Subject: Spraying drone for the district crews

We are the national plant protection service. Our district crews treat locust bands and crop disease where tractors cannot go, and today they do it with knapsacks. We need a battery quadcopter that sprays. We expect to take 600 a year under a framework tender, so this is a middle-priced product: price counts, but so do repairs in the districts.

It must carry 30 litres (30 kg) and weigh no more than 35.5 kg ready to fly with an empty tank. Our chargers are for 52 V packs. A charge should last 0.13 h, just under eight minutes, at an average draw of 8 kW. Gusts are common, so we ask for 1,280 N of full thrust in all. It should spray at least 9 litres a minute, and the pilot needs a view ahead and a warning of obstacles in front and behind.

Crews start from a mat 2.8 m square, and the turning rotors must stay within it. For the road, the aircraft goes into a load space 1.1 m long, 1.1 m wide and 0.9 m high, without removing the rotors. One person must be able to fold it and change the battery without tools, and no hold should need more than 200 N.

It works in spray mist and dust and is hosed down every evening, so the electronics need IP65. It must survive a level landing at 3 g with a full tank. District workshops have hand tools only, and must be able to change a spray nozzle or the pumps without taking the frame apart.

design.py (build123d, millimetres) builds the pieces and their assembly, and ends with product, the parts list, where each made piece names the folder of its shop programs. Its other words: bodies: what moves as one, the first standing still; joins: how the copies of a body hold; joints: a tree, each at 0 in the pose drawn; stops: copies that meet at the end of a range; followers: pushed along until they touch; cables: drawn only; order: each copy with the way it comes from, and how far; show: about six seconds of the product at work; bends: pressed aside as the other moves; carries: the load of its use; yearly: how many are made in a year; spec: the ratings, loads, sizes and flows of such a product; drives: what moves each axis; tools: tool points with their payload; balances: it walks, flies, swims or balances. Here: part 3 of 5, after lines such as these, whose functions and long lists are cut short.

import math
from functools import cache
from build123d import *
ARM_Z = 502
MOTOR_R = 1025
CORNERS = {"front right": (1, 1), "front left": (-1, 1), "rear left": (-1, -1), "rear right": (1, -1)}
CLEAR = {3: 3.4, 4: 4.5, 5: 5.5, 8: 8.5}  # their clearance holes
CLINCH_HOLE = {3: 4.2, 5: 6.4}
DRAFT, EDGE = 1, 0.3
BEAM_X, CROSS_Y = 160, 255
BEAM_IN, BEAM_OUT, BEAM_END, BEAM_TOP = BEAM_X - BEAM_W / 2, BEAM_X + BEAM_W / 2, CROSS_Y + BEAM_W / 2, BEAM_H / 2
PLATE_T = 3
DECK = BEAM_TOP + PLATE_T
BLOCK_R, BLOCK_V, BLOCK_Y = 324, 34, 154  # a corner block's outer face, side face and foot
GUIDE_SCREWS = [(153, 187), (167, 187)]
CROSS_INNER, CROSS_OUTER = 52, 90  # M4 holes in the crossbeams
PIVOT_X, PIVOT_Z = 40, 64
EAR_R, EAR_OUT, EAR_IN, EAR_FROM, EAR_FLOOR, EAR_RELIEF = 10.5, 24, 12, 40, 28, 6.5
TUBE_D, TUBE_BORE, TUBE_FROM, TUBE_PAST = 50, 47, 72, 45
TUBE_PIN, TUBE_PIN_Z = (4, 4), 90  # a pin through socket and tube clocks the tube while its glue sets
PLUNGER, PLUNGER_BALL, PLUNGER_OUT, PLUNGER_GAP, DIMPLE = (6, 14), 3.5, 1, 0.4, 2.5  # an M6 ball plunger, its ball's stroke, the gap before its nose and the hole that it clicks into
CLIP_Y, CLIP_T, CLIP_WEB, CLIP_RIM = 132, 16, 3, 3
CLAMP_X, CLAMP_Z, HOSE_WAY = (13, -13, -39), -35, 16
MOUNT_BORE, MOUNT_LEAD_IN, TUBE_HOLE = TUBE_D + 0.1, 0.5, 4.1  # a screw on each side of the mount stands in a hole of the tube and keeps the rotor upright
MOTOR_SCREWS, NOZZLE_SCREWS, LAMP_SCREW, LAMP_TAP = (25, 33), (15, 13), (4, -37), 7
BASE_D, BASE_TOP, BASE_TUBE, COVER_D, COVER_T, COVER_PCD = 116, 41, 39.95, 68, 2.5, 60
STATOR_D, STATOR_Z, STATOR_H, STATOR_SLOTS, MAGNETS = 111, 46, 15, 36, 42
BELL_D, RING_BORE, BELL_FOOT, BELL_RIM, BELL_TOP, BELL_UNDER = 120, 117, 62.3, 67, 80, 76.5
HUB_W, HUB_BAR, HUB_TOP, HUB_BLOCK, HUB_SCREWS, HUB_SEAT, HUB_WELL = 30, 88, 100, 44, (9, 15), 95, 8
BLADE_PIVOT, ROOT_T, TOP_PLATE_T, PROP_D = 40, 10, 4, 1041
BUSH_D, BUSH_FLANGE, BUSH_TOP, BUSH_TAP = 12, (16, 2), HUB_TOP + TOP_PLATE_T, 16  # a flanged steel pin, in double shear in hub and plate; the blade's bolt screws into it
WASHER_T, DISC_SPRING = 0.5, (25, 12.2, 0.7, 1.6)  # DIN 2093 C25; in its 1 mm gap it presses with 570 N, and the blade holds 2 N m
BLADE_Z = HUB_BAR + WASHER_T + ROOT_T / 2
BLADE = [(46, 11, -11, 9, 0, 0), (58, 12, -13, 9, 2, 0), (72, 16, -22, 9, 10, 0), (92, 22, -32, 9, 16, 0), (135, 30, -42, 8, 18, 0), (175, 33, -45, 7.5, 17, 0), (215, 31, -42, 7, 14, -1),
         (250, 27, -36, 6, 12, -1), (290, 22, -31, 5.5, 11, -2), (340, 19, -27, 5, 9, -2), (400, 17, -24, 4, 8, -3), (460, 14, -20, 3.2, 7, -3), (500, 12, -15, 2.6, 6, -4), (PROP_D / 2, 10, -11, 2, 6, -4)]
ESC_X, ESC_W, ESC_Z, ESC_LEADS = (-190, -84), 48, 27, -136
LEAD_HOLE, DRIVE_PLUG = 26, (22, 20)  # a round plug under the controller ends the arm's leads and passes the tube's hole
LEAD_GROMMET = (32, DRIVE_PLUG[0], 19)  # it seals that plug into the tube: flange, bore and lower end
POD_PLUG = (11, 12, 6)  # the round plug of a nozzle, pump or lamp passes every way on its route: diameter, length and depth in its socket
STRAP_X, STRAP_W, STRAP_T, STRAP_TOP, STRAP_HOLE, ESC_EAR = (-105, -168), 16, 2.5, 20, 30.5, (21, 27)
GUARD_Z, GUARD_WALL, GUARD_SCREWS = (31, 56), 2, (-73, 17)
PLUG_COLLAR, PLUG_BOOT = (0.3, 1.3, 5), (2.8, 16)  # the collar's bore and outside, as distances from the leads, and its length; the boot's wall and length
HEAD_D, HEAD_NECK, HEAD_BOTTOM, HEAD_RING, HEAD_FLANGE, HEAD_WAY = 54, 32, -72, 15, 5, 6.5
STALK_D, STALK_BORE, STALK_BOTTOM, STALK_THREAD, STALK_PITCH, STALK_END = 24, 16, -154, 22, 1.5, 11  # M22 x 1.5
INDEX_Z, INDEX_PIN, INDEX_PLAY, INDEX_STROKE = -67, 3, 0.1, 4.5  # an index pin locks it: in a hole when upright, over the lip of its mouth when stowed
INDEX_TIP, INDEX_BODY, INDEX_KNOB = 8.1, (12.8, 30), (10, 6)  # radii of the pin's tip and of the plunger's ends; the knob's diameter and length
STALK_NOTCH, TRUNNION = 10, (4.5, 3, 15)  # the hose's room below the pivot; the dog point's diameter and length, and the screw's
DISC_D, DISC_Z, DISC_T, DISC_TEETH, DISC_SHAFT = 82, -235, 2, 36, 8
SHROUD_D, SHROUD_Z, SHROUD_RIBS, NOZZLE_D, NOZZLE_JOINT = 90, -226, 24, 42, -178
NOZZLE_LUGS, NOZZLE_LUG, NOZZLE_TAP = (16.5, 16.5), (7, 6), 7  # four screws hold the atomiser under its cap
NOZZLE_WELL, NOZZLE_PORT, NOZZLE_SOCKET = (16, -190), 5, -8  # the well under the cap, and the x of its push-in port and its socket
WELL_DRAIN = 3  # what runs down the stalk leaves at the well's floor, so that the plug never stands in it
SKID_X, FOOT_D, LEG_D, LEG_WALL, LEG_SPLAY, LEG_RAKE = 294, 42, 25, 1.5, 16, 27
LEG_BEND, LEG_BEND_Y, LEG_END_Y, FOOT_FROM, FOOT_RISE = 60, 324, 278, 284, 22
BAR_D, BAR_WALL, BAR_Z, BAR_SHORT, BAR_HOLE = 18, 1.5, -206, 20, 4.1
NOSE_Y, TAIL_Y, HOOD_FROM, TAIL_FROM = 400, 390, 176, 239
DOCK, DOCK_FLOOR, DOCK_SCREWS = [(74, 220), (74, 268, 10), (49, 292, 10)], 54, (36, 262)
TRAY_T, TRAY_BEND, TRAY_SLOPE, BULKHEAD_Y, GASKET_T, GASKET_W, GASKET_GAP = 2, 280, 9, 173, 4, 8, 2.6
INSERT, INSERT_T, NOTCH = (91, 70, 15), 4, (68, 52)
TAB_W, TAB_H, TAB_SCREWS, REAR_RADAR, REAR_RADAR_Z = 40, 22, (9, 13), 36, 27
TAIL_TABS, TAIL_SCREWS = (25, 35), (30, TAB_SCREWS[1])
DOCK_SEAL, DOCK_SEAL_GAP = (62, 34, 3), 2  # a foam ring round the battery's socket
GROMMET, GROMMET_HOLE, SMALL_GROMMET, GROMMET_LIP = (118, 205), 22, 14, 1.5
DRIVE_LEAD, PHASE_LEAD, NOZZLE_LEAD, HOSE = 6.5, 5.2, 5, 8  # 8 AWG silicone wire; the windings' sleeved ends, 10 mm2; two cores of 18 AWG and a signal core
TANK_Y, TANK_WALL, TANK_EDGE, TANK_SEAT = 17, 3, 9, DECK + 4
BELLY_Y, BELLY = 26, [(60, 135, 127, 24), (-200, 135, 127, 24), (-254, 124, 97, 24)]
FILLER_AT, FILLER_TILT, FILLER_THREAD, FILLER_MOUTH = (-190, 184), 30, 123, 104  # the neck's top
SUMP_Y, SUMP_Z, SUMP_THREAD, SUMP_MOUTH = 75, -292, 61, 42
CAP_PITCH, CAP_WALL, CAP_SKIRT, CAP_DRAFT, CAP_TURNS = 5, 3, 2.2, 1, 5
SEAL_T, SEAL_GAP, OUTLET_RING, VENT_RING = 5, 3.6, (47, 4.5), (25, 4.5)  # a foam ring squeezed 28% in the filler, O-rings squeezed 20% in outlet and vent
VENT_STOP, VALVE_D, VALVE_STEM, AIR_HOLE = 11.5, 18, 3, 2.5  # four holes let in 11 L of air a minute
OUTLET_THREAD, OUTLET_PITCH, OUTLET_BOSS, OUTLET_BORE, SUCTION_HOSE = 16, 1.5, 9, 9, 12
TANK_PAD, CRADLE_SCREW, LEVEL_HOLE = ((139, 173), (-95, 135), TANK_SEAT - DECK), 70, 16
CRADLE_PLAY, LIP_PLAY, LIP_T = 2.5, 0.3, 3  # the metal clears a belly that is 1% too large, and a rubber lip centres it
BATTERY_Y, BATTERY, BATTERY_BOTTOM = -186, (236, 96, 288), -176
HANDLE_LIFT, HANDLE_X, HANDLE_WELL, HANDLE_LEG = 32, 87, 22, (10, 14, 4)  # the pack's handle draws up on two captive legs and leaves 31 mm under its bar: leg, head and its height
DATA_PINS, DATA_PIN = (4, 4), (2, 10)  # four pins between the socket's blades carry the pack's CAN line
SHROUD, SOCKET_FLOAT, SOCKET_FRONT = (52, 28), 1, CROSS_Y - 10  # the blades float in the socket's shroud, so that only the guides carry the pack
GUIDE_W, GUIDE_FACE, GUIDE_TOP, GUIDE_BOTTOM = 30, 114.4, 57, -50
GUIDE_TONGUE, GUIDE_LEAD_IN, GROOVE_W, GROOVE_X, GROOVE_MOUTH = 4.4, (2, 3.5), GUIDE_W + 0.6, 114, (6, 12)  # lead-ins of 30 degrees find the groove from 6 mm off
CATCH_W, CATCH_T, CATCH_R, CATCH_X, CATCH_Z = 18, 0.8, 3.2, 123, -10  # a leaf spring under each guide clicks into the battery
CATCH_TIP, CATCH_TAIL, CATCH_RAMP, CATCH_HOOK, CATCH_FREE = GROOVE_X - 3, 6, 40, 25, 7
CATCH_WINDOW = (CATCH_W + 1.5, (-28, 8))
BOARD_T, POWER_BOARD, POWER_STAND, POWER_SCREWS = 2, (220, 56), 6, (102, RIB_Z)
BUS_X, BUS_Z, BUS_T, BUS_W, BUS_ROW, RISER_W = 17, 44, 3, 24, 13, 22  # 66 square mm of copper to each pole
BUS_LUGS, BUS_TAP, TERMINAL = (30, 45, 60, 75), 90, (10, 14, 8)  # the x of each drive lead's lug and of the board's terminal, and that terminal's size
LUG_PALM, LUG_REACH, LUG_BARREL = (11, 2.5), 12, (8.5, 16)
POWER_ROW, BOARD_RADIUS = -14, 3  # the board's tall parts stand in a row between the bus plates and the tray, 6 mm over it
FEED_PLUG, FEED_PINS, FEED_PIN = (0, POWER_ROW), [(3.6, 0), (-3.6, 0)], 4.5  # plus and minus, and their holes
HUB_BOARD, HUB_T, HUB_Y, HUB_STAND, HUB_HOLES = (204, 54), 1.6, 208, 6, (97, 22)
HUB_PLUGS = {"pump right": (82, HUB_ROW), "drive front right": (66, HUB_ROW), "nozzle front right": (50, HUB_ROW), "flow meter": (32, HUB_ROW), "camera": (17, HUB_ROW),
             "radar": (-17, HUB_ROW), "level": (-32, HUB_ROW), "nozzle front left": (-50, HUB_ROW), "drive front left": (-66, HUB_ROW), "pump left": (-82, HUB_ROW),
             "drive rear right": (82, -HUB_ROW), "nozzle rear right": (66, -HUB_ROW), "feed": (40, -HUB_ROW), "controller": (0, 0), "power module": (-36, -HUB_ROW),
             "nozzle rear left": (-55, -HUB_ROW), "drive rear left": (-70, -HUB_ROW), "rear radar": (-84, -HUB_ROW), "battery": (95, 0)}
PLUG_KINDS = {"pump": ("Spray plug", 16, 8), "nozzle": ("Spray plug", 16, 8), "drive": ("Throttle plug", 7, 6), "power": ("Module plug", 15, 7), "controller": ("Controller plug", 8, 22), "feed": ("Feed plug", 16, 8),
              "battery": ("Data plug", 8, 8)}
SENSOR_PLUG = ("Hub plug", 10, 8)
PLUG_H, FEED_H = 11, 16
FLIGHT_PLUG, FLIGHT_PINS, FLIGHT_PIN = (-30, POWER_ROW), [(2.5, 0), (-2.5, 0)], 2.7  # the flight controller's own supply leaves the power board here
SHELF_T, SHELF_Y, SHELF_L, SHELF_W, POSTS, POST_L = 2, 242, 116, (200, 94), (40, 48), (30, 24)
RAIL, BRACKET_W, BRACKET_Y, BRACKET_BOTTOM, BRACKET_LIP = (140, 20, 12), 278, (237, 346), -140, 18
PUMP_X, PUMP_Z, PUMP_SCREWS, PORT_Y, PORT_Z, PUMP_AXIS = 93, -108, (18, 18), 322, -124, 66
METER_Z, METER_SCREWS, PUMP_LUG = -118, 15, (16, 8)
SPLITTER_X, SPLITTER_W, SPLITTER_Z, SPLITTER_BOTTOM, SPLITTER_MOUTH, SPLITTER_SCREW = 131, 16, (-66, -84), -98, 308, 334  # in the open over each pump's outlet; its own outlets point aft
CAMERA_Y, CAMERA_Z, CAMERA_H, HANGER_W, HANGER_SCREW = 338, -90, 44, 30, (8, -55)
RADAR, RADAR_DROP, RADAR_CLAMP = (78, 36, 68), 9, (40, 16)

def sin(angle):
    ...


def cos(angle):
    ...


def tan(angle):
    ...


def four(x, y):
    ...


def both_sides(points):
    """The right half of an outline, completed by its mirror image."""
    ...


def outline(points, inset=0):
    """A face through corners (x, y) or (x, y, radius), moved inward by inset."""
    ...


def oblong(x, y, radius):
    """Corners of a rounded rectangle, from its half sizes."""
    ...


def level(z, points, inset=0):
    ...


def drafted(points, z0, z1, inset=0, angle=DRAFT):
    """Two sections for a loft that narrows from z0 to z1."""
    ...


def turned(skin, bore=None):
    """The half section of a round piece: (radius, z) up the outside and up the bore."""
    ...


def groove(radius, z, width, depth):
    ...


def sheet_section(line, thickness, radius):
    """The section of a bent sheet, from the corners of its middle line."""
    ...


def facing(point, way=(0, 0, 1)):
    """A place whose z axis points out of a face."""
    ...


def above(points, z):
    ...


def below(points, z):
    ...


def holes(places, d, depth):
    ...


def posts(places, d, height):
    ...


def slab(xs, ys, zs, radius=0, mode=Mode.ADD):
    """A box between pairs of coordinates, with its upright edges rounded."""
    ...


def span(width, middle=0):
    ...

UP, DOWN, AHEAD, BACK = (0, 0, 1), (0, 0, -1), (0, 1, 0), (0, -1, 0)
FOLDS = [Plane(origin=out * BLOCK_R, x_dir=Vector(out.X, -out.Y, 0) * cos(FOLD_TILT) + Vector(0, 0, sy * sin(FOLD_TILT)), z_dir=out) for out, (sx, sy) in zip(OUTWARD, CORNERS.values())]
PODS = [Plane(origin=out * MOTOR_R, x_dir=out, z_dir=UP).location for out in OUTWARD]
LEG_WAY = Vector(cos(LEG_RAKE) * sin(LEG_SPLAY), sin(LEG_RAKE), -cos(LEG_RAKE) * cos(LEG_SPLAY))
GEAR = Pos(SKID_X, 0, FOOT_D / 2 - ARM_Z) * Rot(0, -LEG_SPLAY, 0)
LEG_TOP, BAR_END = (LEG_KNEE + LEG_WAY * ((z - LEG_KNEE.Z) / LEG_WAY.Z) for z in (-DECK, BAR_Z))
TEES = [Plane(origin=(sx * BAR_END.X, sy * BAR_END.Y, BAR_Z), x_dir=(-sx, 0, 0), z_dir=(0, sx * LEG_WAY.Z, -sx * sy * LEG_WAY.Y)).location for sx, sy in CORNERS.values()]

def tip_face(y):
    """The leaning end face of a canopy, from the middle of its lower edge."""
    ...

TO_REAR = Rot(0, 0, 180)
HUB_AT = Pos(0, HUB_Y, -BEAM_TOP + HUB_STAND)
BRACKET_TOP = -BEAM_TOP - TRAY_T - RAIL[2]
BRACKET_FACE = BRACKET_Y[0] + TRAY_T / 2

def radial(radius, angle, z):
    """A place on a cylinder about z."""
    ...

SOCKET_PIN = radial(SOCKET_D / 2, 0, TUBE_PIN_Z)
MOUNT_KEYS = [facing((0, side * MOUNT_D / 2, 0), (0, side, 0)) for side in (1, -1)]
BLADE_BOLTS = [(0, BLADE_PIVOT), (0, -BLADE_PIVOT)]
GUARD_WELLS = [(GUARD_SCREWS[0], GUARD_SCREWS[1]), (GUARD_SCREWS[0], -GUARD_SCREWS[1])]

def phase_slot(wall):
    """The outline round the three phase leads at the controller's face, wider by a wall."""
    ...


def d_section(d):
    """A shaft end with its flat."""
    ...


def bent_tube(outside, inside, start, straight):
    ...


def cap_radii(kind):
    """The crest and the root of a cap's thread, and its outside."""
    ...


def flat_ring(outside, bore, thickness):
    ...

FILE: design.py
@cache
def make_filler_seal():
    return flat_ring(2 * cap_radii("filler")[0] + 0.4, 112, SEAL_T)


def o_ring(bore, cord):
    with BuildPart() as ring:
        Torus((bore + cord) / 2, cord / 2)
    return ring.part


@cache
def make_outlet_seal():
    return o_ring(*OUTLET_RING)


@cache
def make_vent_seal():
    return o_ring(*VENT_RING)  # stretched over the cap's stop


CRADLE_HOLES = [(BEAM_X, CRADLE_SCREW), (BEAM_X, -CRADLE_SCREW)]


def cradle_plan(outside, play):
    _, half_x, half_y, radius = BELLY[0]
    with BuildSketch() as plan:
        with Locations((0, BELLY_Y)):
            add(outline([(x, sy * half_y, 3) for x, sy in ((half_x - 14, -1), (outside, -1), (outside, 1), (half_x - 14, 1))]))
            RectangleRounded(2 * (half_x + play), 2 * (half_y + play), radius + play, mode=Mode.SUBTRACT)
        Rectangle(2 * (half_x - 10), 4 * half_y, mode=Mode.SUBTRACT)
    return plan.face()


@cache
def make_tank_cradle():
    """One above and one under each side beam; they reach round the belly's corners and guide it."""
    with BuildPart() as cradle:
        extrude(cradle_plan(BEAM_OUT, CRADLE_PLAY), PLATE_T / 2, both=True)
        holes(above(CRADLE_HOLES, PLATE_T / 2), CLEAR[4], PLATE_T)
    return cradle.part


@cache
def make_cradle_lip():
    with BuildPart() as lip:
        extrude(cradle_plan(BEAM_IN - 0.5, LIP_PLAY), LIP_T / 2, both=True)
    return lip.part


@cache
def make_tank_pad():
    with BuildPart() as pad:
        slab(*TANK_PAD[:2], span(TANK_PAD[2]), 4)
        holes(above(CRADLE_HOLES, TANK_PAD[2] / 2), 10, TANK_PAD[2])
    return pad.part


# ---------------------------------------------------------------- battery bay, boards and spray module
GUIDE_PLAN = [(GUIDE_FACE, -GUIDE_W / 2), (BEAM_OUT, -GUIDE_W / 2, 4), (BEAM_OUT, GUIDE_W / 2, 4), (GUIDE_FACE, GUIDE_W / 2)]
GUIDE_HOLES = [(x, 0) for x, _ in GUIDE_SCREWS]
GUIDE_POCKET = [(x, y, 1) for x, y in ((GUIDE_FACE + 4.6, 4.4 - GUIDE_W / 2), (BEAM_OUT - 3.8, 4.4 - GUIDE_W / 2), (BEAM_OUT - 3.8, GUIDE_W / 2 - 4.4), (GUIDE_FACE + 4.6, GUIDE_W / 2 - 4.4))]
CATCH_SLOT = extrude(level(DECK, [(x, side * (CATCH_W + 0.5) / 2) for x, side in ((CATCH_X - 1, -1), (BEAM_OUT + 1, -1), (BEAM_OUT + 1, 1), (CATCH_X - 1, 1))]), CATCH_T)
# The middle of the leaf: foot, leg, and a nose whose lower flank holds the pack down
CATCH_LINE = [(BEAM_OUT - 2, DECK + CATCH_T / 2), (CATCH_X, DECK + CATCH_T / 2), (CATCH_X, CATCH_Z + (CATCH_X - CATCH_TIP) / tan(CATCH_RAMP)), (CATCH_TIP, CATCH_Z),
              (CATCH_TIP + CATCH_TAIL, CATCH_Z - CATCH_TAIL / tan(CATCH_HOOK))]


@cache
def make_battery_guide():
    """The battery's head rests on its rim, and its tongue runs in the battery's groove."""
    tongue = [(GUIDE_FACE + x, y) for x, y in ((0, -GUIDE_W / 2), (GUIDE_TONGUE, -GUIDE_W / 2), (GUIDE_TONGUE, GUIDE_W / 2), (0, GUIDE_W / 2))]
    shoulder = GUIDE_TOP - GUIDE_LEAD_IN[1]
    taper = (shoulder - DECK) * tan(DRAFT)
    with BuildPart() as guide:
        loft([level(DECK, GUIDE_PLAN), level(shoulder, GUIDE_PLAN, taper), level(GUIDE_TOP, GUIDE_PLAN, taper + GUIDE_LEAD_IN[0])], ruled=True)
        loft(drafted(GUIDE_POCKET, DECK + 3, GUIDE_TOP, angle=-DRAFT), ruled=True, mode=Mode.SUBTRACT)
        loft(drafted(tongue, DECK, GUIDE_BOTTOM, angle=0.6), ruled=True)
        add(CATCH_SLOT, mode=Mode.SUBTRACT)
        add(catch_window(), mode=Mode.SUBTRACT)
        holes(below(GUIDE_HOLES, DECK), CLEAR[4], 3)
    return guide.part


def catch_window():
    """The catch's nose reaches through the tongue."""
    width, (low, high) = CATCH_WINDOW
    corners = [(y, z + (low + high) / 2, r) for y, z, r in oblong(width / 2, (high - low) / 2, 1)]
    with BuildPart() as window:
        loft([Plane.YZ.offset(GUIDE_FACE + x) * outline(corners, inset) for x, inset in ((-1, -0.2), (GUIDE_TONGUE + 0.5, 0))], ruled=True)
    return window.part


@cache
def make_battery_catch():
    """Its flank of 25 degrees would lock only at a friction over 0.7. At 0.35 each holds 30 N, so that 155 N lift the pack with its weight; the leaf then bears 450 MPa."""
    with BuildPart() as catch:
        extrude(Plane.YZ * sheet_section(CATCH_LINE, CATCH_T, CATCH_R), CATCH_W / 2, both=True)
        holes(below([(y, x) for x, y in GUIDE_HOLES], DECK), CLEAR[4], CATCH_T)
    return catch.part


BUS_NUTS, TERMINALS = [(x, BUS_ROW) for x in BUS_LUGS], both_sides([(BUS_TAP, BUS_ROW)])


def flat_plate(width, length, thickness, radius, *rows):
    """A rounded plate with rows of (points, diameter)."""
    with BuildPart() as plate:
        slab(span(width), span(length), (0, thickness), radius)
        for points, d in rows:
            holes(above(points, thickness), d, thickness)
    return plate.part


@cache
def make_bus_plate():
    """One for each pole, side by side and 12 mm apart. It runs from the socket past the lugs of four drive leads to a terminal of the power board; every joint is screwed."""
    (left, right), (low, high), end, top = span(RISER_W, BUS_X), span(BUS_W, BUS_ROW), BUS_TAP + 7, BUS_Z + 9
    with BuildPart() as plate:
        extrude(outline([(left, low, 4), (end, low, 4), (end, high, 4), (right, high, 4), (right, top, 4), (left, top, 4)]), BUS_T / 2, both=True)
        holes(above(BUS_NUTS, BUS_T / 2), CLINCH_HOLE[5], BUS_T)
        holes(above(TERMINALS[:1], BUS_T / 2), CLEAR[5], BUS_T)
        holes(above([(BUS_X, BUS_Z)], BUS_T / 2), CLEAR[8], BUS_T)
    return plate.part


def feed_holes(at):
    return [(at[0] + x, at[1]) for x, _ in FEED_PINS]


@cache
def make_power_board():
    return flat_plate(*POWER_BOARD, BOARD_T, BOARD_RADIUS, (four(*POWER_SCREWS), 3.2), ([(x, y + pin) for x, y in TERMINALS for pin, _ in FEED_PINS] + feed_holes(FEED_PLUG), FEED_PIN),
                      ([(FLIGHT_PLUG[0] + x, FLIGHT_PLUG[1]) for x, _ in FLIGHT_PINS], FLIGHT_PIN))


@cache
def make_hub_board():
    return flat_plate(*HUB_BOARD, HUB_T, BOARD_RADIUS, (four(*HUB_HOLES), 3.2), (feed_holes(HUB_PLUGS["feed"]), FEED_PIN))


SHELF_SCREWS, SHELF_WAY = both_sides([(CROSS_OUTER, CROSS_Y - SHELF_Y)]), (0, -46)


@cache
def make_main_shelf():
    return flat_plate(SHELF_W[0], SHELF_L, SHELF_T, 8, (four(*POSTS), CLEAR[3]), (SHELF_SCREWS, CLEAR[4]), ([SHELF_WAY, (-60, SHELF_WAY[1])], 14))


@cache
def make_upper_shelf():
    return flat_plate(SHELF_W[1], SHELF_L - 6, SHELF_T, 6, (four(*POSTS), CLEAR[3]))


RAIL_HOLES = [(CROSS_INNER, 0), (-CROSS_INNER, 0)]


@cache
def make_pump_rail():
    with BuildPart() as rail:
        slab(span(RAIL[0]), span(RAIL[1]), (0, RAIL[2]))
        holes(above(RAIL_HOLES, RAIL[2]), CLEAR[4], RAIL[2])
    return rail.part


BRACKET_LINE = [(BRACKET_Y[0], BRACKET_BOTTOM), (BRACKET_Y[0], BRACKET_TOP - TRAY_T / 2), (BRACKET_Y[1], BRACKET_TOP - TRAY_T / 2), (BRACKET_Y[1], BRACKET_TOP - BRACKET_LIP)]
PUMP_HOLES = [(sx * PUMP_X + x, PUMP_Z + z) for sx in (1, -1) for x, z in four(*PUMP_SCREWS)[::2]]
METER_HOLES = both_sides([(METER_SCREWS, METER_Z)])
SPLITTER_HOLES = both_sides([(SPLITTER_X, SPLITTER_SCREW)])
CAMERA_WAY = (0, -76)


def on_bracket(points):
    return [facing((x, BRACKET_FACE - TRAY_T, z), BACK) for x, z in points]


def on_lip(rise, x=HANGER_SCREW[0]):
    return [facing((side * x, BRACKET_Y[1] + TRAY_T / 2 + rise, HANGER_SCREW[1]), AHEAD) for side in (1, -1)]


@cache
def make_pump_bracket():
    """Carries both pumps with their splitters, the flow meter and the camera, and comes off with two screws."""
    with BuildPart() as bracket:
        extrude(Plane.YZ * sheet_section(BRACKET_LINE, TRAY_T, TRAY_T), BRACKET_W / 2, both=True)
        holes(above([(x, CROSS_Y) for x, _ in RAIL_HOLES] + SPLITTER_HOLES, BRACKET_TOP), CLEAR[4], TRAY_T)
        holes(on_bracket(PUMP_HOLES + METER_HOLES) + on_lip(0, PUMP_X), CLEAR[4], TRAY_T)
        holes(on_bracket([(0, METER_Z)]), 19, TRAY_T)
        holes(on_bracket([(PUMP_X, PUMP_Z), (-PUMP_X, PUMP_Z), CAMERA_WAY]), SMALL_GROMMET, TRAY_T)
        holes(on_lip(0), CLINCH_HOLE[3], TRAY_T)
        for sx in (1, -1):
            slab(span(56, sx * PUMP_X), (278, 326), (BRACKET_TOP - TRAY_T, BRACKET_TOP), 8, Mode.SUBTRACT)  # air for the pump motors
    return bracket.part


HANGER_Y, HANGER_Z = BRACKET_Y[1] + TRAY_T, CAMERA_Z + CAMERA_H / 2 + TRAY_T / 2
HANGER_LINE = [(CAMERA_Y - 8, HANGER_Z), (HANGER_Y, HANGER_Z), (HANGER_Y, HANGER_SCREW[1] + 7)]
CAMERA_SCREWS = both_sides([(HANGER_SCREW[0], CAMERA_Y)])


@cache
def make_camera_hanger():
    with BuildPart() as hanger:
        extrude(Plane.YZ * sheet_section(HANGER_LINE, TRAY_T, TRAY_T), HANGER_W / 2, both=True)
        holes(above(CAMERA_SCREWS, HANGER_Z + TRAY_T / 2), CLEAR[3], TRAY_T)
        holes(on_lip(TRAY_T), CLEAR[3], TRAY_T)
    return hanger.part


RADAR_SEAT = BAR_D / 2 - 4.5
RADAR_SCREWS = [facing((x, RADAR_SEAT, z), BACK) for x, z in four(12, RADAR_CLAMP[1] + 1)]


@cache
def radar_clamp_section():
    """(y, z) about the crossbar; its feet stay 1 mm short of the radar."""
    with BuildSketch() as section:
        with Locations((RADAR_SEAT, 0)):
            Rectangle(BAR_D / 2 - 1 - RADAR_SEAT, 2 * RADAR_CLAMP[1] + 12, align=(Align.MIN, Align.CENTER))
        for radius, mode in ((BAR_D / 2 + 3, Mode.ADD), (BAR_D / 2, Mode.SUBTRACT)):
            Circle(radius, mode=mode)
            Rectangle(BAR_D, 2 * radius, align=(Align.MIN, Align.CENTER), mode=mode)
        with Locations((BAR_D / 2 - 1, 0)):
            Rectangle(BAR_D, 4 * BAR_D, align=(Align.MIN, Align.CENTER), mode=Mode.SUBTRACT)
    return section.face()


@cache
def make_radar_clamp():
    with BuildPart() as clamp:
        extrude(Plane.YZ * radar_clamp_section(), RADAR_CLAMP[0] / 2, both=True)
        holes(RADAR_SCREWS, CLEAR[4], 4)
    return clamp.part


# ---------------------------------------------------------------- standard parts
HEADS = {"ISO7380": {3: (5.7, 1.65), 4: (7.6, 2.2), 5: (9.5, 2.75), 8: (14, 4.4)}, "ISO4762": {3: (5.5, 3), 4: (7, 4), 8: (13, 8)},
         "ISO10642": {3: (6.7, 1.86), 5: (11.2, 3.1)}, "TAPPING": {3.5: (7, 2.6)}}
NUTS = {"ISO10511 M4": (4, 7, 5), "ISO7040 M8": (8, 13, 9.2), "ISO7040 M5": (5, 8, 6.2), "ISO4035 M16x1.5": (16, 24, 8)}  # thread, across flats, height


@cache
def make_screw(name):
    standard, size = name.split()
    d, length = map(float, size.lstrip("M").split("x"))
    head, height = HEADS[standard][d]
    crown = {"ISO4762": [(d / 2, 0), (head / 2, 0), (head / 2, height)], "ISO10642": [(d / 2, -height), (head / 2, 0)]}
    skin = [(d / 2, -length), *crown.get(standard, [(d / 2, 0), (head / 2, 0), (head / 2, 0.15 * height), (0.4 * head, 0.65 * height), (0.24 * head, height)])]
    with BuildPart() as screw:
        revolve(turned(skin), Axis.Z)
        with BuildSketch(Plane.XY.offset(skin[-1][1])):
            RegularPolygon(0.36 * d, 6)
        extrude(amount=-0.6 * height, mode=Mode.SUBTRACT)
    return screw.part


@cache
def make_nut(name):
    d, flats, height = NUTS[name]
    with BuildPart() as nut:
        with BuildSketch():
            RegularPolygon(flats / 2, 6, major_radius=False)
            Circle(d / 2, mode=Mode.SUBTRACT)
        extrude(amount=height)
    return nut.part


@cache
def make_clinch_nut(d):
    body, height = {3: (6.3, 1.5), 5: (8.7, 2)}[d]
    with BuildPart() as nut:
        revolve(turned([(CLINCH_HOLE[d] / 2, -0.9), (CLINCH_HOLE[d] / 2, 0), (body / 2, 0), (body / 2, height)], [(d / 2, -0.9), (d / 2, height)]), Axis.Z)
    return nut.part


@cache
def make_ring(outside, bore, thickness):
    return flat_ring(outside, bore, thickness)


@cache
def make_blade_spring():
    """Drawn 0.2 mm into the hub plate, on which it presses."""
    outside, bore, thickness, _ = DISC_SPRING
    top = HUB_TOP - HUB_BAR - ROOT_T - 2 * WASHER_T + 0.2
    with BuildPart() as spring:
        revolve(turned([(outside / 2, 0), (outside / 2, thickness)], [(bore / 2, top - thickness), (bore / 2, top)]), Axis.Z)
    return spring.part


@cache
def make_trunnion():
    """DIN 922 M6, with a dog point"""
    dog, dog_length, length = TRUNNION
    with BuildPart() as screw:
        revolve(turned([(dog / 2 - 0.02, 0.1 - length - dog_length), (dog / 2 - 0.02, 0.1 - length), (3, 0.1 - length), (3, 0), (4, 0), (4, 3.1, 0.6)]), Axis.Z)
        slab(span(1), span(8), (1.6, 3.1), mode=Mode.SUBTRACT)
    return screw.part


PLUNGER_SEAT = PLUNGER_GAP + PLUNGER_BALL / 2 - PLUNGER_OUT  # the ball's centre over the work, at the end of its stroke
DIMPLE_SEAT = math.sqrt(PLUNGER_BALL ** 2 - DIMPLE ** 2) / 2  # and where it sits in a dimple


@cache
def make_plunger():
    """z = 0 lies on the work. Its spring is not drawn."""
    d, length = PLUNGER
    with BuildPart() as case:
        posts(above([(0, 0)], PLUNGER_GAP), d, length)
        holes(below([(0, 0)], PLUNGER_GAP), PLUNGER_BALL + 0.06, PLUNGER_BALL + 0.1)
        with BuildSketch(Plane.XY.offset(PLUNGER_GAP + length)):
            RegularPolygon(1.5, 6, major_radius=False)
        extrude(amount=-2, mode=Mode.SUBTRACT)
    return case.part


@cache
def make_plunger_ball():
    with BuildPart() as ball:
        Sphere(PLUNGER_BALL / 2)
    return ball.part


INDEX_COLLAR = (4.4, INDEX_BODY[0] + 2, 2)  # diameter, station and length


@cache
def make_index_plunger():
    """z is the radius from the stalk's axis. Its spring is not drawn."""
    (start, end), (collar, seat, length) = INDEX_BODY, INDEX_COLLAR
    with BuildPart() as case:
        posts(above([(0, 0)], start), 6, end - start)
        with BuildSketch(Plane.XY.offset(HEAD_D / 2)):
            RegularPolygon(4, 6, major_radius=False)
        extrude(amount=end - HEAD_D / 2)
        holes(above([(0, 0)], end), INDEX_PIN + 0.04, end)
        holes(above([(0, 0)], seat + length + INDEX_STROKE), collar + 0.1, length + INDEX_STROKE)
    return case.part


@cache
def make_index_pin():
    (collar, seat, length), (knob, height), pin, end = INDEX_COLLAR, INDEX_KNOB, INDEX_PIN / 2, INDEX_BODY[1]
    with BuildPart() as plunger:
        revolve(turned([(pin - 0.2, INDEX_TIP), (pin, INDEX_TIP + 0.2), (pin, seat), (collar / 2, seat), (collar / 2, seat + length), (pin, seat + length), (pin, end),
                        (3, end), (3, end + height / 2), (knob / 2, end + height / 2), (knob / 2, end + height, 1.5)]), Axis.Z)
    return plunger.part


@cache
def make_cable_lug():
    """Its barrel stands square to its palm, and is drawn with its sleeve."""
    (width, thickness), (d, length) = LUG_PALM, LUG_BARREL
    with BuildPart() as lug:
        with BuildSketch():
            with Locations((0, LUG_REACH / 2)):
                SlotCenterToCenter(LUG_REACH, width, rotation=90)
            Circle(2.65, mode=Mode.SUBTRACT)
        extrude(amount=thickness)
        posts(above([(0, LUG_REACH)], thickness), d, length)
    return lug.part


@cache
def make_tube_pin():
    with BuildPart() as pin:
        revolve(turned([(TUBE_PIN[0] / 2 - EDGE, -TUBE_PIN[1]), (TUBE_PIN[0] / 2 + 0.02, EDGE - TUBE_PIN[1]), (TUBE_PIN[0] / 2 + 0.02, 0)], [(1.2, -TUBE_PIN[1]), (1.2, 0)]), Axis.Z)
    return pin.part


@cache
def make_lead_grommet():
    """Its flange fills the gap between tube and controller."""
    flange, bore, foot = LEAD_GROMMET
    with BuildPart() as grommet:
        posts(above([(0, 0)], foot - 2), flange, ESC_Z - foot + 2.3)
        holes([facing((flange, 0, 0), (1, 0, 0))], TUBE_D, 2 * flange)
        posts(above([(0, 0)], foot), LEAD_HOLE + 0.4, ESC_Z - foot)
        holes(above([(0, 0)], ESC_Z + 1), bore, ESC_Z)
    return grommet.part


@cache
def make_post(length, stud):
    """M3 hexagon standoff, tapped at the top; its foot is a stud or tapped too."""
    with BuildPart() as post:
        with BuildSketch():
            RegularPolygon(2.75, 6, major_radius=False)
        extrude(amount=length)
        holes(above([(0, 0)], length), 3, 9)
        if stud:
            posts(below([(0, 0)], 0), 3, stud)
        else:
            holes(below([(0, 0)], 0), 3, 9)
    return post.part


@cache
def make_board_standoff():
    return flat_ring(CLINCH_HOLE[3], 3, HUB_STAND + TRAY_T)


@cache
def make_grommet(hole):
    """The membrane that the leads pierce is not drawn"""
    lip = hole / 2 + GROMMET_LIP
    with BuildPart() as grommet:
        revolve(turned([(hole / 2, -TRAY_T - 2), (lip, -TRAY_T - 0.5), (lip, -TRAY_T), (hole / 2, -TRAY_T), (hole / 2, 0), (lip, 0), (lip, 2)], [(hole / 2 - 2, -TRAY_T - 2), (hole / 2 - 2, 2)]), Axis.Z)
    return grommet.part


# ---------------------------------------------------------------- bought units
TUBE_START = BLOCK_R + TUBE_FROM - MOTOR_R


@cache
def make_arm_tube():
    with BuildPart() as tube:
        with BuildSketch(Plane.YZ.offset(TUBE_START)):
            Circle(TUBE_D / 2)
            Circle(TUBE_BORE / 2, mode=Mode.SUBTRACT)
        extrude(amount=TUBE_PAST - TUBE_START)
        holes(below([(0, 0)], -TUBE_D / 2), HOSE_WAY, TUBE_D / 2)
        holes(above([(ESC_LEADS, 0)], TUBE_D / 2), LEAD_HOLE, TUBE_D / 2)  # the controller's leads
        holes(MOUNT_KEYS, TUBE_HOLE, TUBE_D / 2)
        holes([pod.inverse() * hinge * SOCKET_PIN for pod, hinge in zip(PODS, HINGES)], TUBE_PIN[0], TUBE_D / 4)  # one for each corner
    return tube.part


@cache
def make_stator():
    """Laminations with their windings, on a spoked carrier."""
    with BuildPart() as stator:
        with BuildSketch(Plane.XY.offset(STATOR_Z)):
            Circle(43)
            with PolarLocations(STATOR_D / 2 - 1.1, STATOR_SLOTS):
                Rectangle(2, 7.6)
            with PolarLocations(32, 6):
                Circle(6.5, mode=Mode.SUBTRACT)
            Circle(BASE_TUBE / 2 + 0.04, mode=Mode.SUBTRACT)
        extrude(amount=STATOR_H)
        with BuildSketch(Plane.XY.offset(STATOR_Z - 3)):
            with PolarLocations(48, STATOR_SLOTS):
                Rectangle(11.2, 6.6)
        extrude(amount=STATOR_H + 6)
    return stator.part


@cache
def make_magnet_ring():
    with BuildPart() as ring:
        revolve(turned([(BELL_D / 2, BASE_TOP + 1), (BELL_D / 2, BELL_RIM)], [(RING_BORE / 2, BASE_TOP + 1), (RING_BORE / 2, BELL_RIM)]), Axis.Z)
        with BuildSketch(Plane.XY.offset(STATOR_Z - 1)):
            with PolarLocations(STATOR_D / 2 + 1.9, MAGNETS):
                Rectangle(2.8, 7)
        extrude(amount=STATOR_H + 2)
    return ring.part


def blade_section(radius, lead, trail, thickness, pitch, rise, hand):
    """An oval at the root that becomes a cambered airfoil further out."""
    airfoil, points = min((radius - BLADE[0][0]) / 60, 1), []
    for angle in range(0, 361, 30):
        u = (1 + cos(angle)) / 2  # 1 at the leading edge
        y = trail + (lead - trail) * u
        z = thickness / 2 * sin(angle) * (1 + 0.5 * airfoil * cos(angle)) + airfoil * 0.1 * (lead - trail) * u * (1 - u)
        points.append((radius - BLADE_PIVOT, hand * y, z + y * tan(pitch) + rise))
    return Face(Wire([Edge.make_spline(side, parameters=list(range(7))) for side in (points[:7], points[6:])]))


@cache
def make_blade(hand):
    """hand 1 turns anticlockwise, seen from above. The origin is its pivot."""
    with BuildPart() as blade:
        loft([blade_section(*row, hand) for row in BLADE])
        Cylinder(HUB_W / 2, ROOT_T)
        Cylinder(BUSH_D / 2 + 0.04, 2 * ROOT_T, mode=Mode.SUBTRACT)
    return blade.part


ESC_SCREWS = [(x, y) for x in STRAP_X for y in (STRAP_HOLE, -STRAP_HOLE)]

@cache
def make_speed_controller():
    with BuildPart() as case:
        slab(ESC_X, span(ESC_W), (ESC_Z, 53), 4)
        slab((ESC_X[1] - 4, -62), span(ESC_W), (ESC_Z - 1, GUARD_Z[0]), 3)
        extrude(phase_slot(PLUG_COLLAR[1]), PLUG_COLLAR[2])  # the collar round the bullet sockets
        extrude(phase_slot(PLUG_COLLAR[0]), PLUG_COLLAR[2], mode=Mode.SUBTRACT)
        slab((-130, -92), span(ESC_W - 8), (53, 58), 4)
        for k in range(10):
            slab(span(2.4, ESC_X[0] + 4 + 5.6 * k), span(ESC_W - 2), (53, 62))
        for x in STRAP_X:
            slab(span(STRAP_W, x), span(2 * STRAP_HOLE + 10), ESC_EAR, 5)
        for side in (1, -1):  # the lid's seam and its screws
            slab(ESC_X, span(1.2, side * ESC_W / 2), span(0.8, 47), mode=Mode.SUBTRACT)
            posts([facing((x, side * ESC_W / 2, 40), (0, side, 0)) for x in (ESC_X[0] + 9, ESC_LEADS, ESC_X[1] - 9)], 5, 1.2)
        holes([facing((0, 0, 0), (1, 0, 0))], TUBE_D, 300)
        holes(above(ESC_SCREWS, ESC_EAR[1]), 4, 10)
        holes(above(GUARD_WELLS, GUARD_Z[0]), 3, 5)
        holes(below([(ESC_LEADS, 0)], LEAD_GROMMET[2]), *DRIVE_PLUG)
    return case.part


LAMP_SPIGOT, LAMP_LEAD = 8, 13
LAMP_SOCKET = facing((0, LAMP_LEAD, -LAMP_SPIGOT), DOWN)


def pod_socket(place):
    holes([place], POD_PLUG[0], POD_PLUG[2])


@cache
def make_end_lamp():
    """z runs out of the tube's end."""
    with BuildPart() as lamp:
        revolve(turned([(TUBE_BORE / 2 - 0.2, -LAMP_SPIGOT), (TUBE_BORE / 2 - 0.2, 0), (27, 0), (27, 7, 2), (21, 9), (19, 21, 3), (12, 23)]), Axis.Z)
        revolve(groove(10, 22, 2, 2.5), Axis.Z, mode=Mode.SUBTRACT)  # the ring round its lens
        pod_socket(LAMP_SOCKET)
        with PolarLocations(21, 8):
            Cone(3, 1.5, 19, align=(Align.CENTER, Align.CENTER, Align.MIN))
        slab((-9, 9), (LAMP_SCREW[1] - 6, -20), (0, 4), 4)
        holes(above([LAMP_SCREW], 4), CLEAR[3], 4)
    return lamp.part


NOZZLE_FLOOR, NOZZLE_SHAFT_TOP = STALK_BOTTOM - STALK_END - 1, NOZZLE_WELL[1] - 10
NOZZLE_TAPS, NOZZLE_SOCKET_AT = above(four(*NOZZLE_LUGS), NOZZLE_JOINT), facing((NOZZLE_SOCKET, 0, NOZZLE_WELL[1]))


@cache
def make_nozzle_cap():
    """Stays on the stalk when the atomiser is changed. Its O-ring is not drawn."""
    body, (well, _) = NOZZLE_D / 2, NOZZLE_WELL
    with BuildPart() as cap:
        revolve(turned([(body + 2, NOZZLE_JOINT), (body + 2, NOZZLE_JOINT + 5), (body - 1, NOZZLE_JOINT + 6), (13.5, STALK_BOTTOM - 6, 4), (13.5, STALK_BOTTOM)],
                       [(well, NOZZLE_JOINT), (well, NOZZLE_JOINT + 3), (STALK_THREAD / 2, NOZZLE_FLOOR), (STALK_THREAD / 2, STALK_BOTTOM)]), Axis.Z)
        posts(NOZZLE_TAPS, *NOZZLE_LUG)
        holes(below(four(*NOZZLE_LUGS), NOZZLE_JOINT), CLEAR[3], NOZZLE_LUG[1])
    return cap.part


@cache
def make_nozzle_motor():
    """Its push-in port and its socket lie in a well under the cap, which drains on the side that is lowest when the stalk is stowed."""
    with BuildPart() as case:
        rim, body, bore, (well, floor) = SHROUD_D / 2 - 1, NOZZLE_D / 2, DISC_SHAFT / 2 + 0.05, NOZZLE_WELL
        skin = [(rim, SHROUD_Z), (rim, SHROUD_Z + 8, 1.5), (rim - 4, SHROUD_Z + 12, 2), (body + 2, SHROUD_Z + 15, 3), (body, SHROUD_Z + 18), (body, NOZZLE_JOINT)]
        revolve(turned(skin, [(rim - 2, SHROUD_Z), (rim - 2, SHROUD_Z + 4), (bore, SHROUD_Z + 4), (bore, NOZZLE_SHAFT_TOP), (0, NOZZLE_SHAFT_TOP), (0, floor), (well, floor), (well, NOZZLE_JOINT)]), Axis.Z)
        with Locations((0, 0, SHROUD_Z + 3)):
            with PolarLocations(rim, SHROUD_RIBS):
                Box(2, 3, 6)
        posts(below(four(*NOZZLE_LUGS), NOZZLE_JOINT), NOZZLE_LUG[0], NOZZLE_TAP + 1)
        holes(NOZZLE_TAPS, 3, NOZZLE_TAP)
        posts(above([(NOZZLE_PORT, 0)], floor), HOSE + 5, 3)
        holes(above([(NOZZLE_PORT, 0)], floor + 3), HOSE, 3)
        pod_socket(NOZZLE_SOCKET_AT)
        holes([radial(body, 0, floor + WELL_DRAIN / 2)], WELL_DRAIN, body - well + 1)
    return case.part


@cache
def make_nozzle_shaft():
    shoulder = DISC_Z + DISC_T + 7.5
    with BuildPart() as shaft:
        extrude(Pos(0, 0, DISC_Z + DISC_T + 1) * d_section(DISC_SHAFT), 6.5)
        posts(above([(0, 0)], shoulder), DISC_SHAFT, NOZZLE_SHAFT_TOP - shoulder)
        holes(below([(0, 0)], DISC_Z + DISC_T + 1), 4, 9)
    return shaft.part


@cache
def make_foot_pad():
    return bent_tube(FOOT_D, LEG_D - 0.4, FOOT_FROM, FOOT_RISE)


@cache
def make_antenna():
    with BuildPart() as antenna:
        revolve(turned([(8, -PLATE_T - 9), (8, 0), (18, 0), (18, 9, 1), (15.5, 10), (15.5, 27, 1), (12, 28), (12, 69, 1.5)]), Axis.Z)
        revolve(groove(6, 67.5, 2, 3), Axis.Z, mode=Mode.SUBTRACT)  # the ring in its top
    return antenna.part


BATTERY_TOP, NOSE_Z = BATTERY_BOTTOM + BATTERY[2], (60, 98)
WELL_FLOOR, HANDLE_ROOF = BATTERY_TOP - HANDLE_WELL, 8  # the legs' heads stop under this much of the case
HANDLE_LEGS = above(both_sides([(HANDLE_X, 0)]), WELL_FLOOR)
SOCKET_TOP, CONTACT = 74, (4, 22, 18)  # 5.3 A a square mm at full thrust


@cache
def make_battery():
    """y = 0 is its middle. The nose reaches back over the socket."""
    half_x, half_y = BATTERY[0] / 2, BATTERY[1] / 2
    nose = both_sides([(64, -half_y + 4), (64, BATTERY_Y * -1 - 266, 6), (42, -BATTERY_Y - 286, 6)])
    with BuildPart() as pack:
        case, foot = oblong(half_x, half_y, 8), BATTERY_BOTTOM + 5
        loft([level(foot, case, 4), level(foot + 7, case), level(GUIDE_TOP, case)], ruled=True)
        flare, rise = GROOVE_MOUTH
        groove_plan = [(GROOVE_X, -GROOVE_W / 2), (BEAM_IN, -GROOVE_W / 2), (BEAM_IN, GROOVE_W / 2), (GROOVE_X, GROOVE_W / 2)]
        for guide in GUIDES:  # each groove has a flared mouth, and a notch for the catch
            at = Pos(0, -BATTERY_Y, 0) * guide
            loft([at * level(z, groove_plan, inset) for z, inset in ((foot, -flare), (foot + rise, 0), (GUIDE_TOP, 0))], ruled=True, mode=Mode.SUBTRACT)
            extrude(at * (Plane.XZ * outline(CATCH_LINE[2:], 0.2 - CATCH_T / 2)), CATCH_W / 2 + 2, both=True, mode=Mode.SUBTRACT)
        loft([level(GUIDE_TOP, oblong(half_x + 5, half_y, 8)), level(GUIDE_TOP + 12, oblong(half_x + 5, half_y, 8)), level(GUIDE_TOP + 20, oblong(half_x - 1, half_y, 8)),
              level(BATTERY_TOP - 4, oblong(half_x - 3, half_y - 1, 8)), level(BATTERY_TOP, oblong(half_x - 7, half_y - 4, 6))], ruled=True)
        loft([level(NOSE_Z[0], nose), level(NOSE_Z[1] - 5, nose), level(NOSE_Z[1], nose, 4)], ruled=True)
        slab(span(SHROUD[0] + 2 * SOCKET_FLOAT), span(SHROUD[1] + 2 * SOCKET_FLOAT, -DOCK_SCREWS[1] - BATTERY_Y), (NOSE_Z[0], SOCKET_TOP + 1), 3, Mode.SUBTRACT)
        for sx in (1, -1):
            slab(span(CONTACT[0] + 0.04, sx * BUS_X), span(CONTACT[1] + 2 * SOCKET_FLOAT, -DOCK_SCREWS[1] - BATTERY_Y), (SOCKET_TOP, SOCKET_TOP + CONTACT[2] + 1), mode=Mode.SUBTRACT)
        holes(below([(x, y - DOCK_SCREWS[1] - BATTERY_Y) for x, y in four(*DATA_PINS)], SOCKET_TOP), DATA_PIN[0] + 0.04, DATA_PIN[1] + 1)
        slab(span(202), span(30), (WELL_FLOOR, BATTERY_TOP), 3, Mode.SUBTRACT)
        holes(HANDLE_LEGS, HANDLE_LEG[0] + 0.2, HANDLE_ROOF)
        holes([at * Pos(0, 0, -HANDLE_ROOF) for at in HANDLE_LEGS], HANDLE_LEG[1] + 0.4, HANDLE_LIFT + HANDLE_LEG[2] + 1)
        for sx in (1, -1):
            slab(span(12, sx * (half_x - 1)), span(40), (84, 96), mode=Mode.SUBTRACT)
            posts([facing((sx * (half_x + 4), y, GUIDE_TOP + 6), (sx, 0, 0)) for y in (32, -32)], 5, 2)  # the head's screws
        holes(above([(-16, 28)], BATTERY_TOP), 14, 1)  # its on and off button, and the lamps of its gauge
        holes(above([(x, 28) for x in (0, 7, 14, 21)], BATTERY_TOP), 3, 0.5)
        posts(above(four(half_x - 12, half_y - 9), BATTERY_TOP), 5, 0.8)
        back = -BATTERY_Y - 286
        slab(span(48), (back, back + 0.8), (NOSE_Z[0] + 17, NOSE_Z[1] - 7), mode=Mode.SUBTRACT)  # the nose's cover, its grip and its screws
        slab(span(30), (back, back + 8), (NOSE_Z[1] - 2, NOSE_Z[1]), mode=Mode.SUBTRACT)
        posts([facing((x, back, z), BACK) for x in (31, -31) for z in (NOSE_Z[0] + 8, NOSE_Z[1] - 11)], 4.5, 0.8)
        for side in (1, -1):  # the lid's seam
            slab(span(2 * half_x - 24), span(3, side * half_y), span(1, BATTERY_TOP - 10), mode=Mode.SUBTRACT)
        for x, y in four(half_x - 22, half_y - 13):
            slab(span(22, x), span(14, y), (BATTERY_BOTTOM, BATTERY_BOTTOM + 5), 3)
    return pack.part


@cache
def make_battery_handle():
    """Two fingers raise it by its bar, and the hand then passes under it. The springs that draw it back are not drawn."""
    leg, head, height = HANDLE_LEG
    with BuildPart() as handle:
        slab(span(160), span(22), (BATTERY_TOP - 1, BATTERY_TOP + 7))
        fillet(handle.edges().filter_by(Axis.X), 3)
        for sx in (1, -1):
            slab(span(26, sx * HANDLE_X), span(27), (WELL_FLOOR, BATTERY_TOP + 8), 3)
        heads = [at * Pos(0, 0, -HANDLE_ROOF - HANDLE_LIFT - height) for at in HANDLE_LEGS]
        posts(heads, head, height)
        posts(heads, leg, HANDLE_ROOF + HANDLE_LIFT + height)
    return handle.part


SOCKET_SCREWS = both_sides([(CROSS_INNER, CROSS_Y)])
POWER_FACE = BEAM_END + POWER_STAND + BOARD_T
TERMINAL_Y = POWER_FACE + TERMINAL[2]
POLES = [facing((x, TERMINAL_Y, BUS_Z), AHEAD) for x in (-BUS_X, BUS_X)]  # plus and minus
SOCKET_SIDE = CROSS_INNER - 7


@cache
def make_battery_socket():
    """Drawn pointing to +y, like the rear canopy."""
    with BuildPart() as socket:
        slab(span(2 * CROSS_INNER + 14), (SOCKET_FRONT, BEAM_END), (BEAM_TOP, BEAM_TOP + 5), 4)
        slab(span(2 * SOCKET_SIDE), (SOCKET_FRONT, TERMINAL_Y), (BEAM_TOP + 2, DOCK_FLOOR), 3)
        slab(span(DOCK_SEAL[0] + 1), span(DOCK_SEAL[1] + 1, DOCK_SCREWS[1]), (DOCK_FLOOR - DOCK_SEAL_GAP, DOCK_FLOOR), 5, Mode.SUBTRACT)
        slab(span(SHROUD[0]), span(SHROUD[1], DOCK_SCREWS[1]), (DOCK_FLOOR - DOCK_SEAL_GAP, SOCKET_TOP), 3)
        chamfer(socket.edges().group_by(Axis.Z)[-1], 1.5)
        holes(above(SOCKET_SCREWS, BEAM_TOP + 5), CLEAR[4], 5)
        holes(above(both_sides([DOCK_SCREWS]), DOCK_FLOOR), 3, 9)
        holes(POLES, 8, 12)
    return socket.part


@cache
def make_battery_contact():
    with BuildPart() as blade:
        slab(span(CONTACT[0]), span(CONTACT[1]), (0, CONTACT[2]))
        chamfer(blade.edges().group_by(Axis.Z)[-1], 1)
    return blade.part


@cache
def make_data_pin():
    d, length = DATA_PIN
    with BuildPart() as pin:
        revolve(turned([(d / 2, 0), (d / 2, length - 1), (d / 4, length)]), Axis.Z)
    return pin.part


@cache
def make_case(width, length, height, radius):
    """The housing of a bought module or plug."""
    with BuildPart() as case:
        slab(span(width), span(length), (0, height), radius)
        chamfer(case.edges().group_by(Axis.Z)[-1], 0.8)
    return case.part


def plug(case, pins, hole, length=BOARD_T + 1):
    with BuildPart() as pair:
        add(case)
        posts(below(pins, 0), hole - 0.2, length)
    return pair.part


@cache
def make_round_plug(d, length):
    """z = 0 lies on the floor of its socket."""
    with BuildPart() as body:
        revolve(turned([(d / 2 - 0.5, 0), (d / 2, 0.5), (d / 2, length, 1)]), Axis.Z)
    return body.part


@cache
def make_board_terminal():
    with BuildPart() as terminal:
        add(plug(make_case(*TERMINAL, 1), [(y, x) for x, y in FEED_PINS], FEED_PIN))
        holes(above([(0, 0)], TERMINAL[2]), 5, TERMINAL[2] - 1)
    return terminal.part


@cache
def make_flight_plug():
    return plug(make_case(11, 6, 12, 1.5), FLIGHT_PINS, FLIGHT_PIN)


def plug_kind(name):
    return PLUG_KINDS.get(name.split()[0], SENSOR_PLUG)


def hub_plugs(piece):
    """The rear row is turned half round, so that all latches face the middle."""
    return [HUB_AT * Pos(x, y, HUB_T) * Rot(0, 0, 180 * (y < 0)) for name, (x, y) in HUB_PLUGS.items() if plug_kind(name)[0] == piece]


def make_hub_plug(name):
    return make_case(*plug_kind(name)[1:], PLUG_H, 1)


@cache
def make_terminal_cap():
    head, height = HEADS["ISO4762"][8]
    with BuildPart() as cap:
        revolve(turned([(head / 2 + 1.5, 0), (head / 2 + 1.5, height + 1.5, 2)], [(head / 2 - 0.2, 0), (head / 2 - 0.2, height), (0, height), (0, height + 1.5)]), Axis.Z)
    return cap.part


@cache
def make_feed_plug():
    return plug(make_case(16, 8, FEED_H, 2), FEED_PINS, FEED_PIN)


PUMP_FACE, PUMP_PORT, ELBOW_RISE = PORT_Y - BRACKET_FACE, 31, 16
LIP_BACK = BRACKET_Y[1] - TRAY_T / 2
PUMP_TAPS = [facing((x, 0, z), BACK) for x, z in four(*PUMP_SCREWS)[::2]]
PUMP_LUG_TAP, PUMP_SOCKET = facing((0, LIP_BACK - BRACKET_FACE, HANGER_SCREW[1] - PUMP_Z), AHEAD), facing((0, 0, 0), BACK)


@cache
def make_pump():
    """The origin lies on its rear face, between its screws."""
    with BuildPart() as pump:
        extrude(Plane.XZ * outline(oblong(26, 27, 6)), -(PUMP_FACE - 14))
        extrude(Plane.XZ.offset(14 - PUMP_FACE) * Pos(0, -2) * outline(oblong(25, 29, 8)), -28)
        extrude(Plane.XZ.offset(-14 - PUMP_FACE) * Pos(0, -12) * outline(oblong(19, 18, 5)), -16)
        posts([facing((0, PUMP_FACE + 30, -12), AHEAD)], 7, 2)
        posts([facing((-PUMP_PORT, PUMP_FACE, PORT_Z - PUMP_Z), (1, 0, 0))], 13, 2 * PUMP_PORT)
        posts(above([(0, PUMP_AXIS - 14)], 27), 46, 3)
        holes(above([(0, PUMP_AXIS - 14)], 30), 8.05, 24)
        _, face, screw = PUMP_LUG_TAP.position
        slab(span(PUMP_LUG[0]), (face - PUMP_LUG[1], face), (0, screw + 6))  # its head hangs from the bracket's lip
        holes(PUMP_TAPS, 4, 10)
        holes([PUMP_LUG_TAP], 4, PUMP_LUG[1])
        pod_socket(PUMP_SOCKET)
    return pump.part


@cache
def make_pump_rotor():
    with BuildPart() as bell:
        revolve(turned([(4, -24), (4, 0.5), (22, 0.5), (22, 23, 3)]), Axis.Z)
        holes(above(four(9, 9), 23), 8, 2)
    return bell.part


@cache
def make_pump_outlet():
    """The pump's swivel outlet. The origin lies under the hose, and x runs outward."""
    reach = SPLITTER_X - PUMP_X - PUMP_PORT
    with BuildPart() as elbow:
        revolve(turned([(6, -6, 3), (6, ELBOW_RISE)]), Axis.Z)
        posts([facing((0, 0, 0), (-1, 0, 0))], 9, reach)
    return elbow.part


@cache
def make_flow_meter():
    """One inlet at the rear, and an outlet toward each pump."""
    with BuildPart() as meter:
        extrude(Plane.XZ * outline(oblong(21, 16, 5)), -56)
        posts([facing((0, -10, 0), AHEAD)], 18, 10)
        posts([facing((0, 56, PORT_Z - METER_Z), AHEAD)], 16, PUMP_FACE - 48)
        posts([facing((-24, PUMP_FACE, PORT_Z - METER_Z), (1, 0, 0))], 14, 48)
        holes([facing((x, 0, 0), BACK) for x in (METER_SCREWS, -METER_SCREWS)], 4, 10)
    return meter.part


SPLITTER_TAP = facing((0, SPLITTER_SCREW, BRACKET_TOP - TRAY_T))


@cache
def make_splitter():
    """Hangs under the bracket, against its lip. x = 0 is its middle."""
    top, back = BRACKET_TOP - TRAY_T, PORT_Y - SPLITTER_W / 2
    side = [(back, top), (LIP_BACK, top, TRAY_T + 0.5), (LIP_BACK, SPLITTER_Z[1] + 4, 3), (PORT_Y + SPLITTER_W / 2, SPLITTER_Z[1] - SPLITTER_W / 2), (back, SPLITTER_Z[1] - SPLITTER_W / 2)]
    with BuildPart() as splitter:
        extrude(Plane.YZ * outline(side), SPLITTER_W / 2, both=True)
        posts([facing((0, SPLITTER_MOUTH, z), AHEAD) for z in SPLITTER_Z], HOSE + 6, back - SPLITTER_MOUTH)
        posts(above([(0, PORT_Y)], SPLITTER_BOTTOM), HOSE + 6, SPLITTER_W)
        holes([SPLITTER_TAP], 4, 8)
    return splitter.part


@cache
def make_camera():
    with BuildPart() as camera:
        with BuildSketch(Plane.XZ):
            SlotOverall(104, CAMERA_H - 8)
            RectangleRounded(44, CAMERA_H, 6)
        extrude(amount=13, both=True)
        posts([facing((0, 13, -4), AHEAD)], 18, 8)
        posts([facing((x, 13, 0), AHEAD) for x in (34, -34)], 20, 2)
        holes(above([(x, 0) for x, _ in CAMERA_SCREWS], CAMERA_H / 2), 3, 8)
    return camera.part


@cache
def make_lens():
    with BuildPart() as lens:
        revolve(turned([(7.5, 0), (7.5, 0.6), (4, 1.6)]), Axis.Z)
    return lens.part


@cache
def make_front_radar():
    """The origin is the middle of the crossbar."""
    with BuildPart() as radar:
        face = Plane.XZ.offset(-BAR_D / 2) * Pos(0, -RADAR_DROP)
        extrude(face * outline(oblong(RADAR[0] / 2, RADAR[2] / 2, 6)), -(RADAR[1] - 12))
        extrude(face * outline(oblong(RADAR[0] / 2 - 8, RADAR[2] / 2 - 1, 6)), -RADAR[1])
        posts([facing((-RADAR[0] / 2, BAR_D / 2 + 12, -RADAR_DROP - 14), (-1, 0, 0))], 11, 11)
        posts([facing((x, BAR_D / 2 + RADAR[1] - 12, z - RADAR_DROP), AHEAD) for x, z in four(RADAR[0] / 2 - 4, RADAR[2] / 2 - 8)], 5, 1.5)
        holes([facing((at.position.X, BAR_D / 2, at.position.Z), BACK) for at in RADAR_SCREWS], 4, 9)
    return radar.part


@cache
def make_rear_radar():
    with BuildPart() as radar:
        slab(span(REAR_RADAR + 12), span(REAR_RADAR + 8), (-10, 0), 6)
        slab(span(REAR_RADAR), span(REAR_RADAR), (0, INSERT_T + 3), 6)
        chamfer(radar.edges().group_by(Axis.Z)[-1], 1.5)
    return radar.part


def basket(flange, top, bottom, depth, windows):
    """A ribbed strainer, without its mesh; it hangs from z = 0."""
    with BuildPart() as strainer:
        revolve(turned([(bottom / 2, -depth), (top / 2, 0), (flange / 2, 0), (flange / 2, SEAL_GAP)], [(0, -depth), (0, 1.5 - depth), (bottom / 2 - 1.5, 1.5 - depth), (top / 2 - 1.5, SEAL_GAP)]), Axis.Z)
        with Locations((0, 0, -depth / 2)):
            with PolarLocations(top / 2, windows):
                Box(top / 2.5, 2 * bottom / windows, depth - 12, mode=Mode.SUBTRACT)
    return strainer.part


@cache
def make_filler_strainer():
    return basket(111, FILLER_MOUTH - 1, 84, 45, 8)


@cache
def make_outlet_strainer():
    return basket(46, SUMP_MOUTH - 1, 36, 42, 4)


@cache
def make_level_sensor():
    with BuildPart() as sensor:
        waist, lip = LEVEL_HOLE / 2 + 0.3, -TANK_WALL - 0.3
        revolve(turned([(4, -12), (waist + 1, lip - 1), (waist + 1, lip), (waist, lip), (waist, 0), (13, 0), (13, 8, 2)]), Axis.Z)
    return sensor.part


@cache
def make_vent_valve():
    """Its skirt lies under the cap's air holes: air comes in, liquid stays in."""
    stem, roof = VALVE_STEM / 2 + 0.05, CAP_WALL - 1
    with BuildPart() as valve:
        revolve(turned([(3, -1.5), (VALVE_D / 2, -0.4), (VALVE_D / 2, 0.1), (stem, 0.1), (stem, roof), (stem + 0.6, roof), (stem - 0.5, roof + 1)]), Axis.Z)
    return valve.part


ELBOW_OUT = facing((0, -28, 11), BACK)


@cache
def make_outlet_elbow():
    with BuildPart() as elbow:
        revolve(turned([(OUTLET_THREAD / 2, -11), (OUTLET_THREAD / 2, 0), (11, 0), (11, 21, 4)]), Axis.Z)
        posts([facing((0, 0, ELBOW_OUT.position.Z), BACK)], 17, -ELBOW_OUT.position.Y)
        holes(below([(0, 0)], -11), OUTLET_BORE + 1, 11 + ELBOW_OUT.position.Z + 5)
        holes([ELBOW_OUT], OUTLET_BORE, -ELBOW_OUT.position.Y)
    return elbow.part


# ---------------------------------------------------------------- where each copy stands
FRAME = Pos(0, 0, ARM_Z)
HINGES = [fold.location for fold in FOLDS]
HANDS = [sx * sy for sx, sy in CORNERS.values()]  # 1: the rotor turns anticlockwise
ENDS = [Location(), TO_REAR]


def each(bases, places):
    return [base * place for base in bases for place in places]


def quarters(points, z, way):
    """The same points at all four corners of the frame."""
    return [facing((sx * x, sy * y, z), way) for sx, sy in CORNERS.values() for x, y in points]


def pivot_end(fold, side):
    """The upper (1) or lower (-1) end of a pivot."""
    side *= math.copysign(1, fold.y_dir.Z)
    return fold.location * facing((PIVOT_X, side * EAR_OUT, PIVOT_Z), (0, side, 0))


GEARS = [GEAR, TO_REAR * GEAR * TO_REAR, TO_REAR * GEAR, GEAR * TO_REAR]
BLADES = each(PODS, [Pos(0, y, BLADE_Z) * Rot(0, 0, math.copysign(90, y)) for _, y in BLADE_BOLTS])
CLIPS = [Plane(origin=(sx * BEAM_OUT, sy * CLIP_Y, 0), x_dir=(sx, 0, 0), z_dir=(0, 0, -sy)).location for sx, sy in CORNERS.values()]
BARS = [Plane(origin=(0, sy * BAR_END.Y, BAR_Z), x_dir=(1, 0, 0), z_dir=(0, -LEG_WAY.Z * sy, LEG_WAY.Y)).location for sy in (1, -1)]
TEE_ENDS = [Location() if Plane(tee).z_dir.Z > 0 else Rot(180, 0, 0) for tee in TEES]
RADAR_AT, BATTERY_AT = Pos(0, BAR_END.Y, BAR_Z), Pos(0, BATTERY_Y, 0)
NOSE, TAIL = tip_face(NOSE_Y), TO_REAR * tip_face(TAIL_Y)
TIP_SCREWS = [(NOSE, TAB_SCREWS), (TAIL, TAIL_SCREWS)]
PUMPS = [Pos(sx * PUMP_X, BRACKET_FACE, PUMP_Z) for sx in (1, -1)]
BUS_FACE = BOARD_T + TERMINAL[2]  # of the power board's place
LUG_HOLES, INDEX_AT = both_sides(BUS_NUTS), radial(0, 0, INDEX_Z)
IN_SOCKET, LAMP_AT = Pos(0, 0, -POD_PLUG[2]), Plane.YZ.offset(TUBE_PAST).location
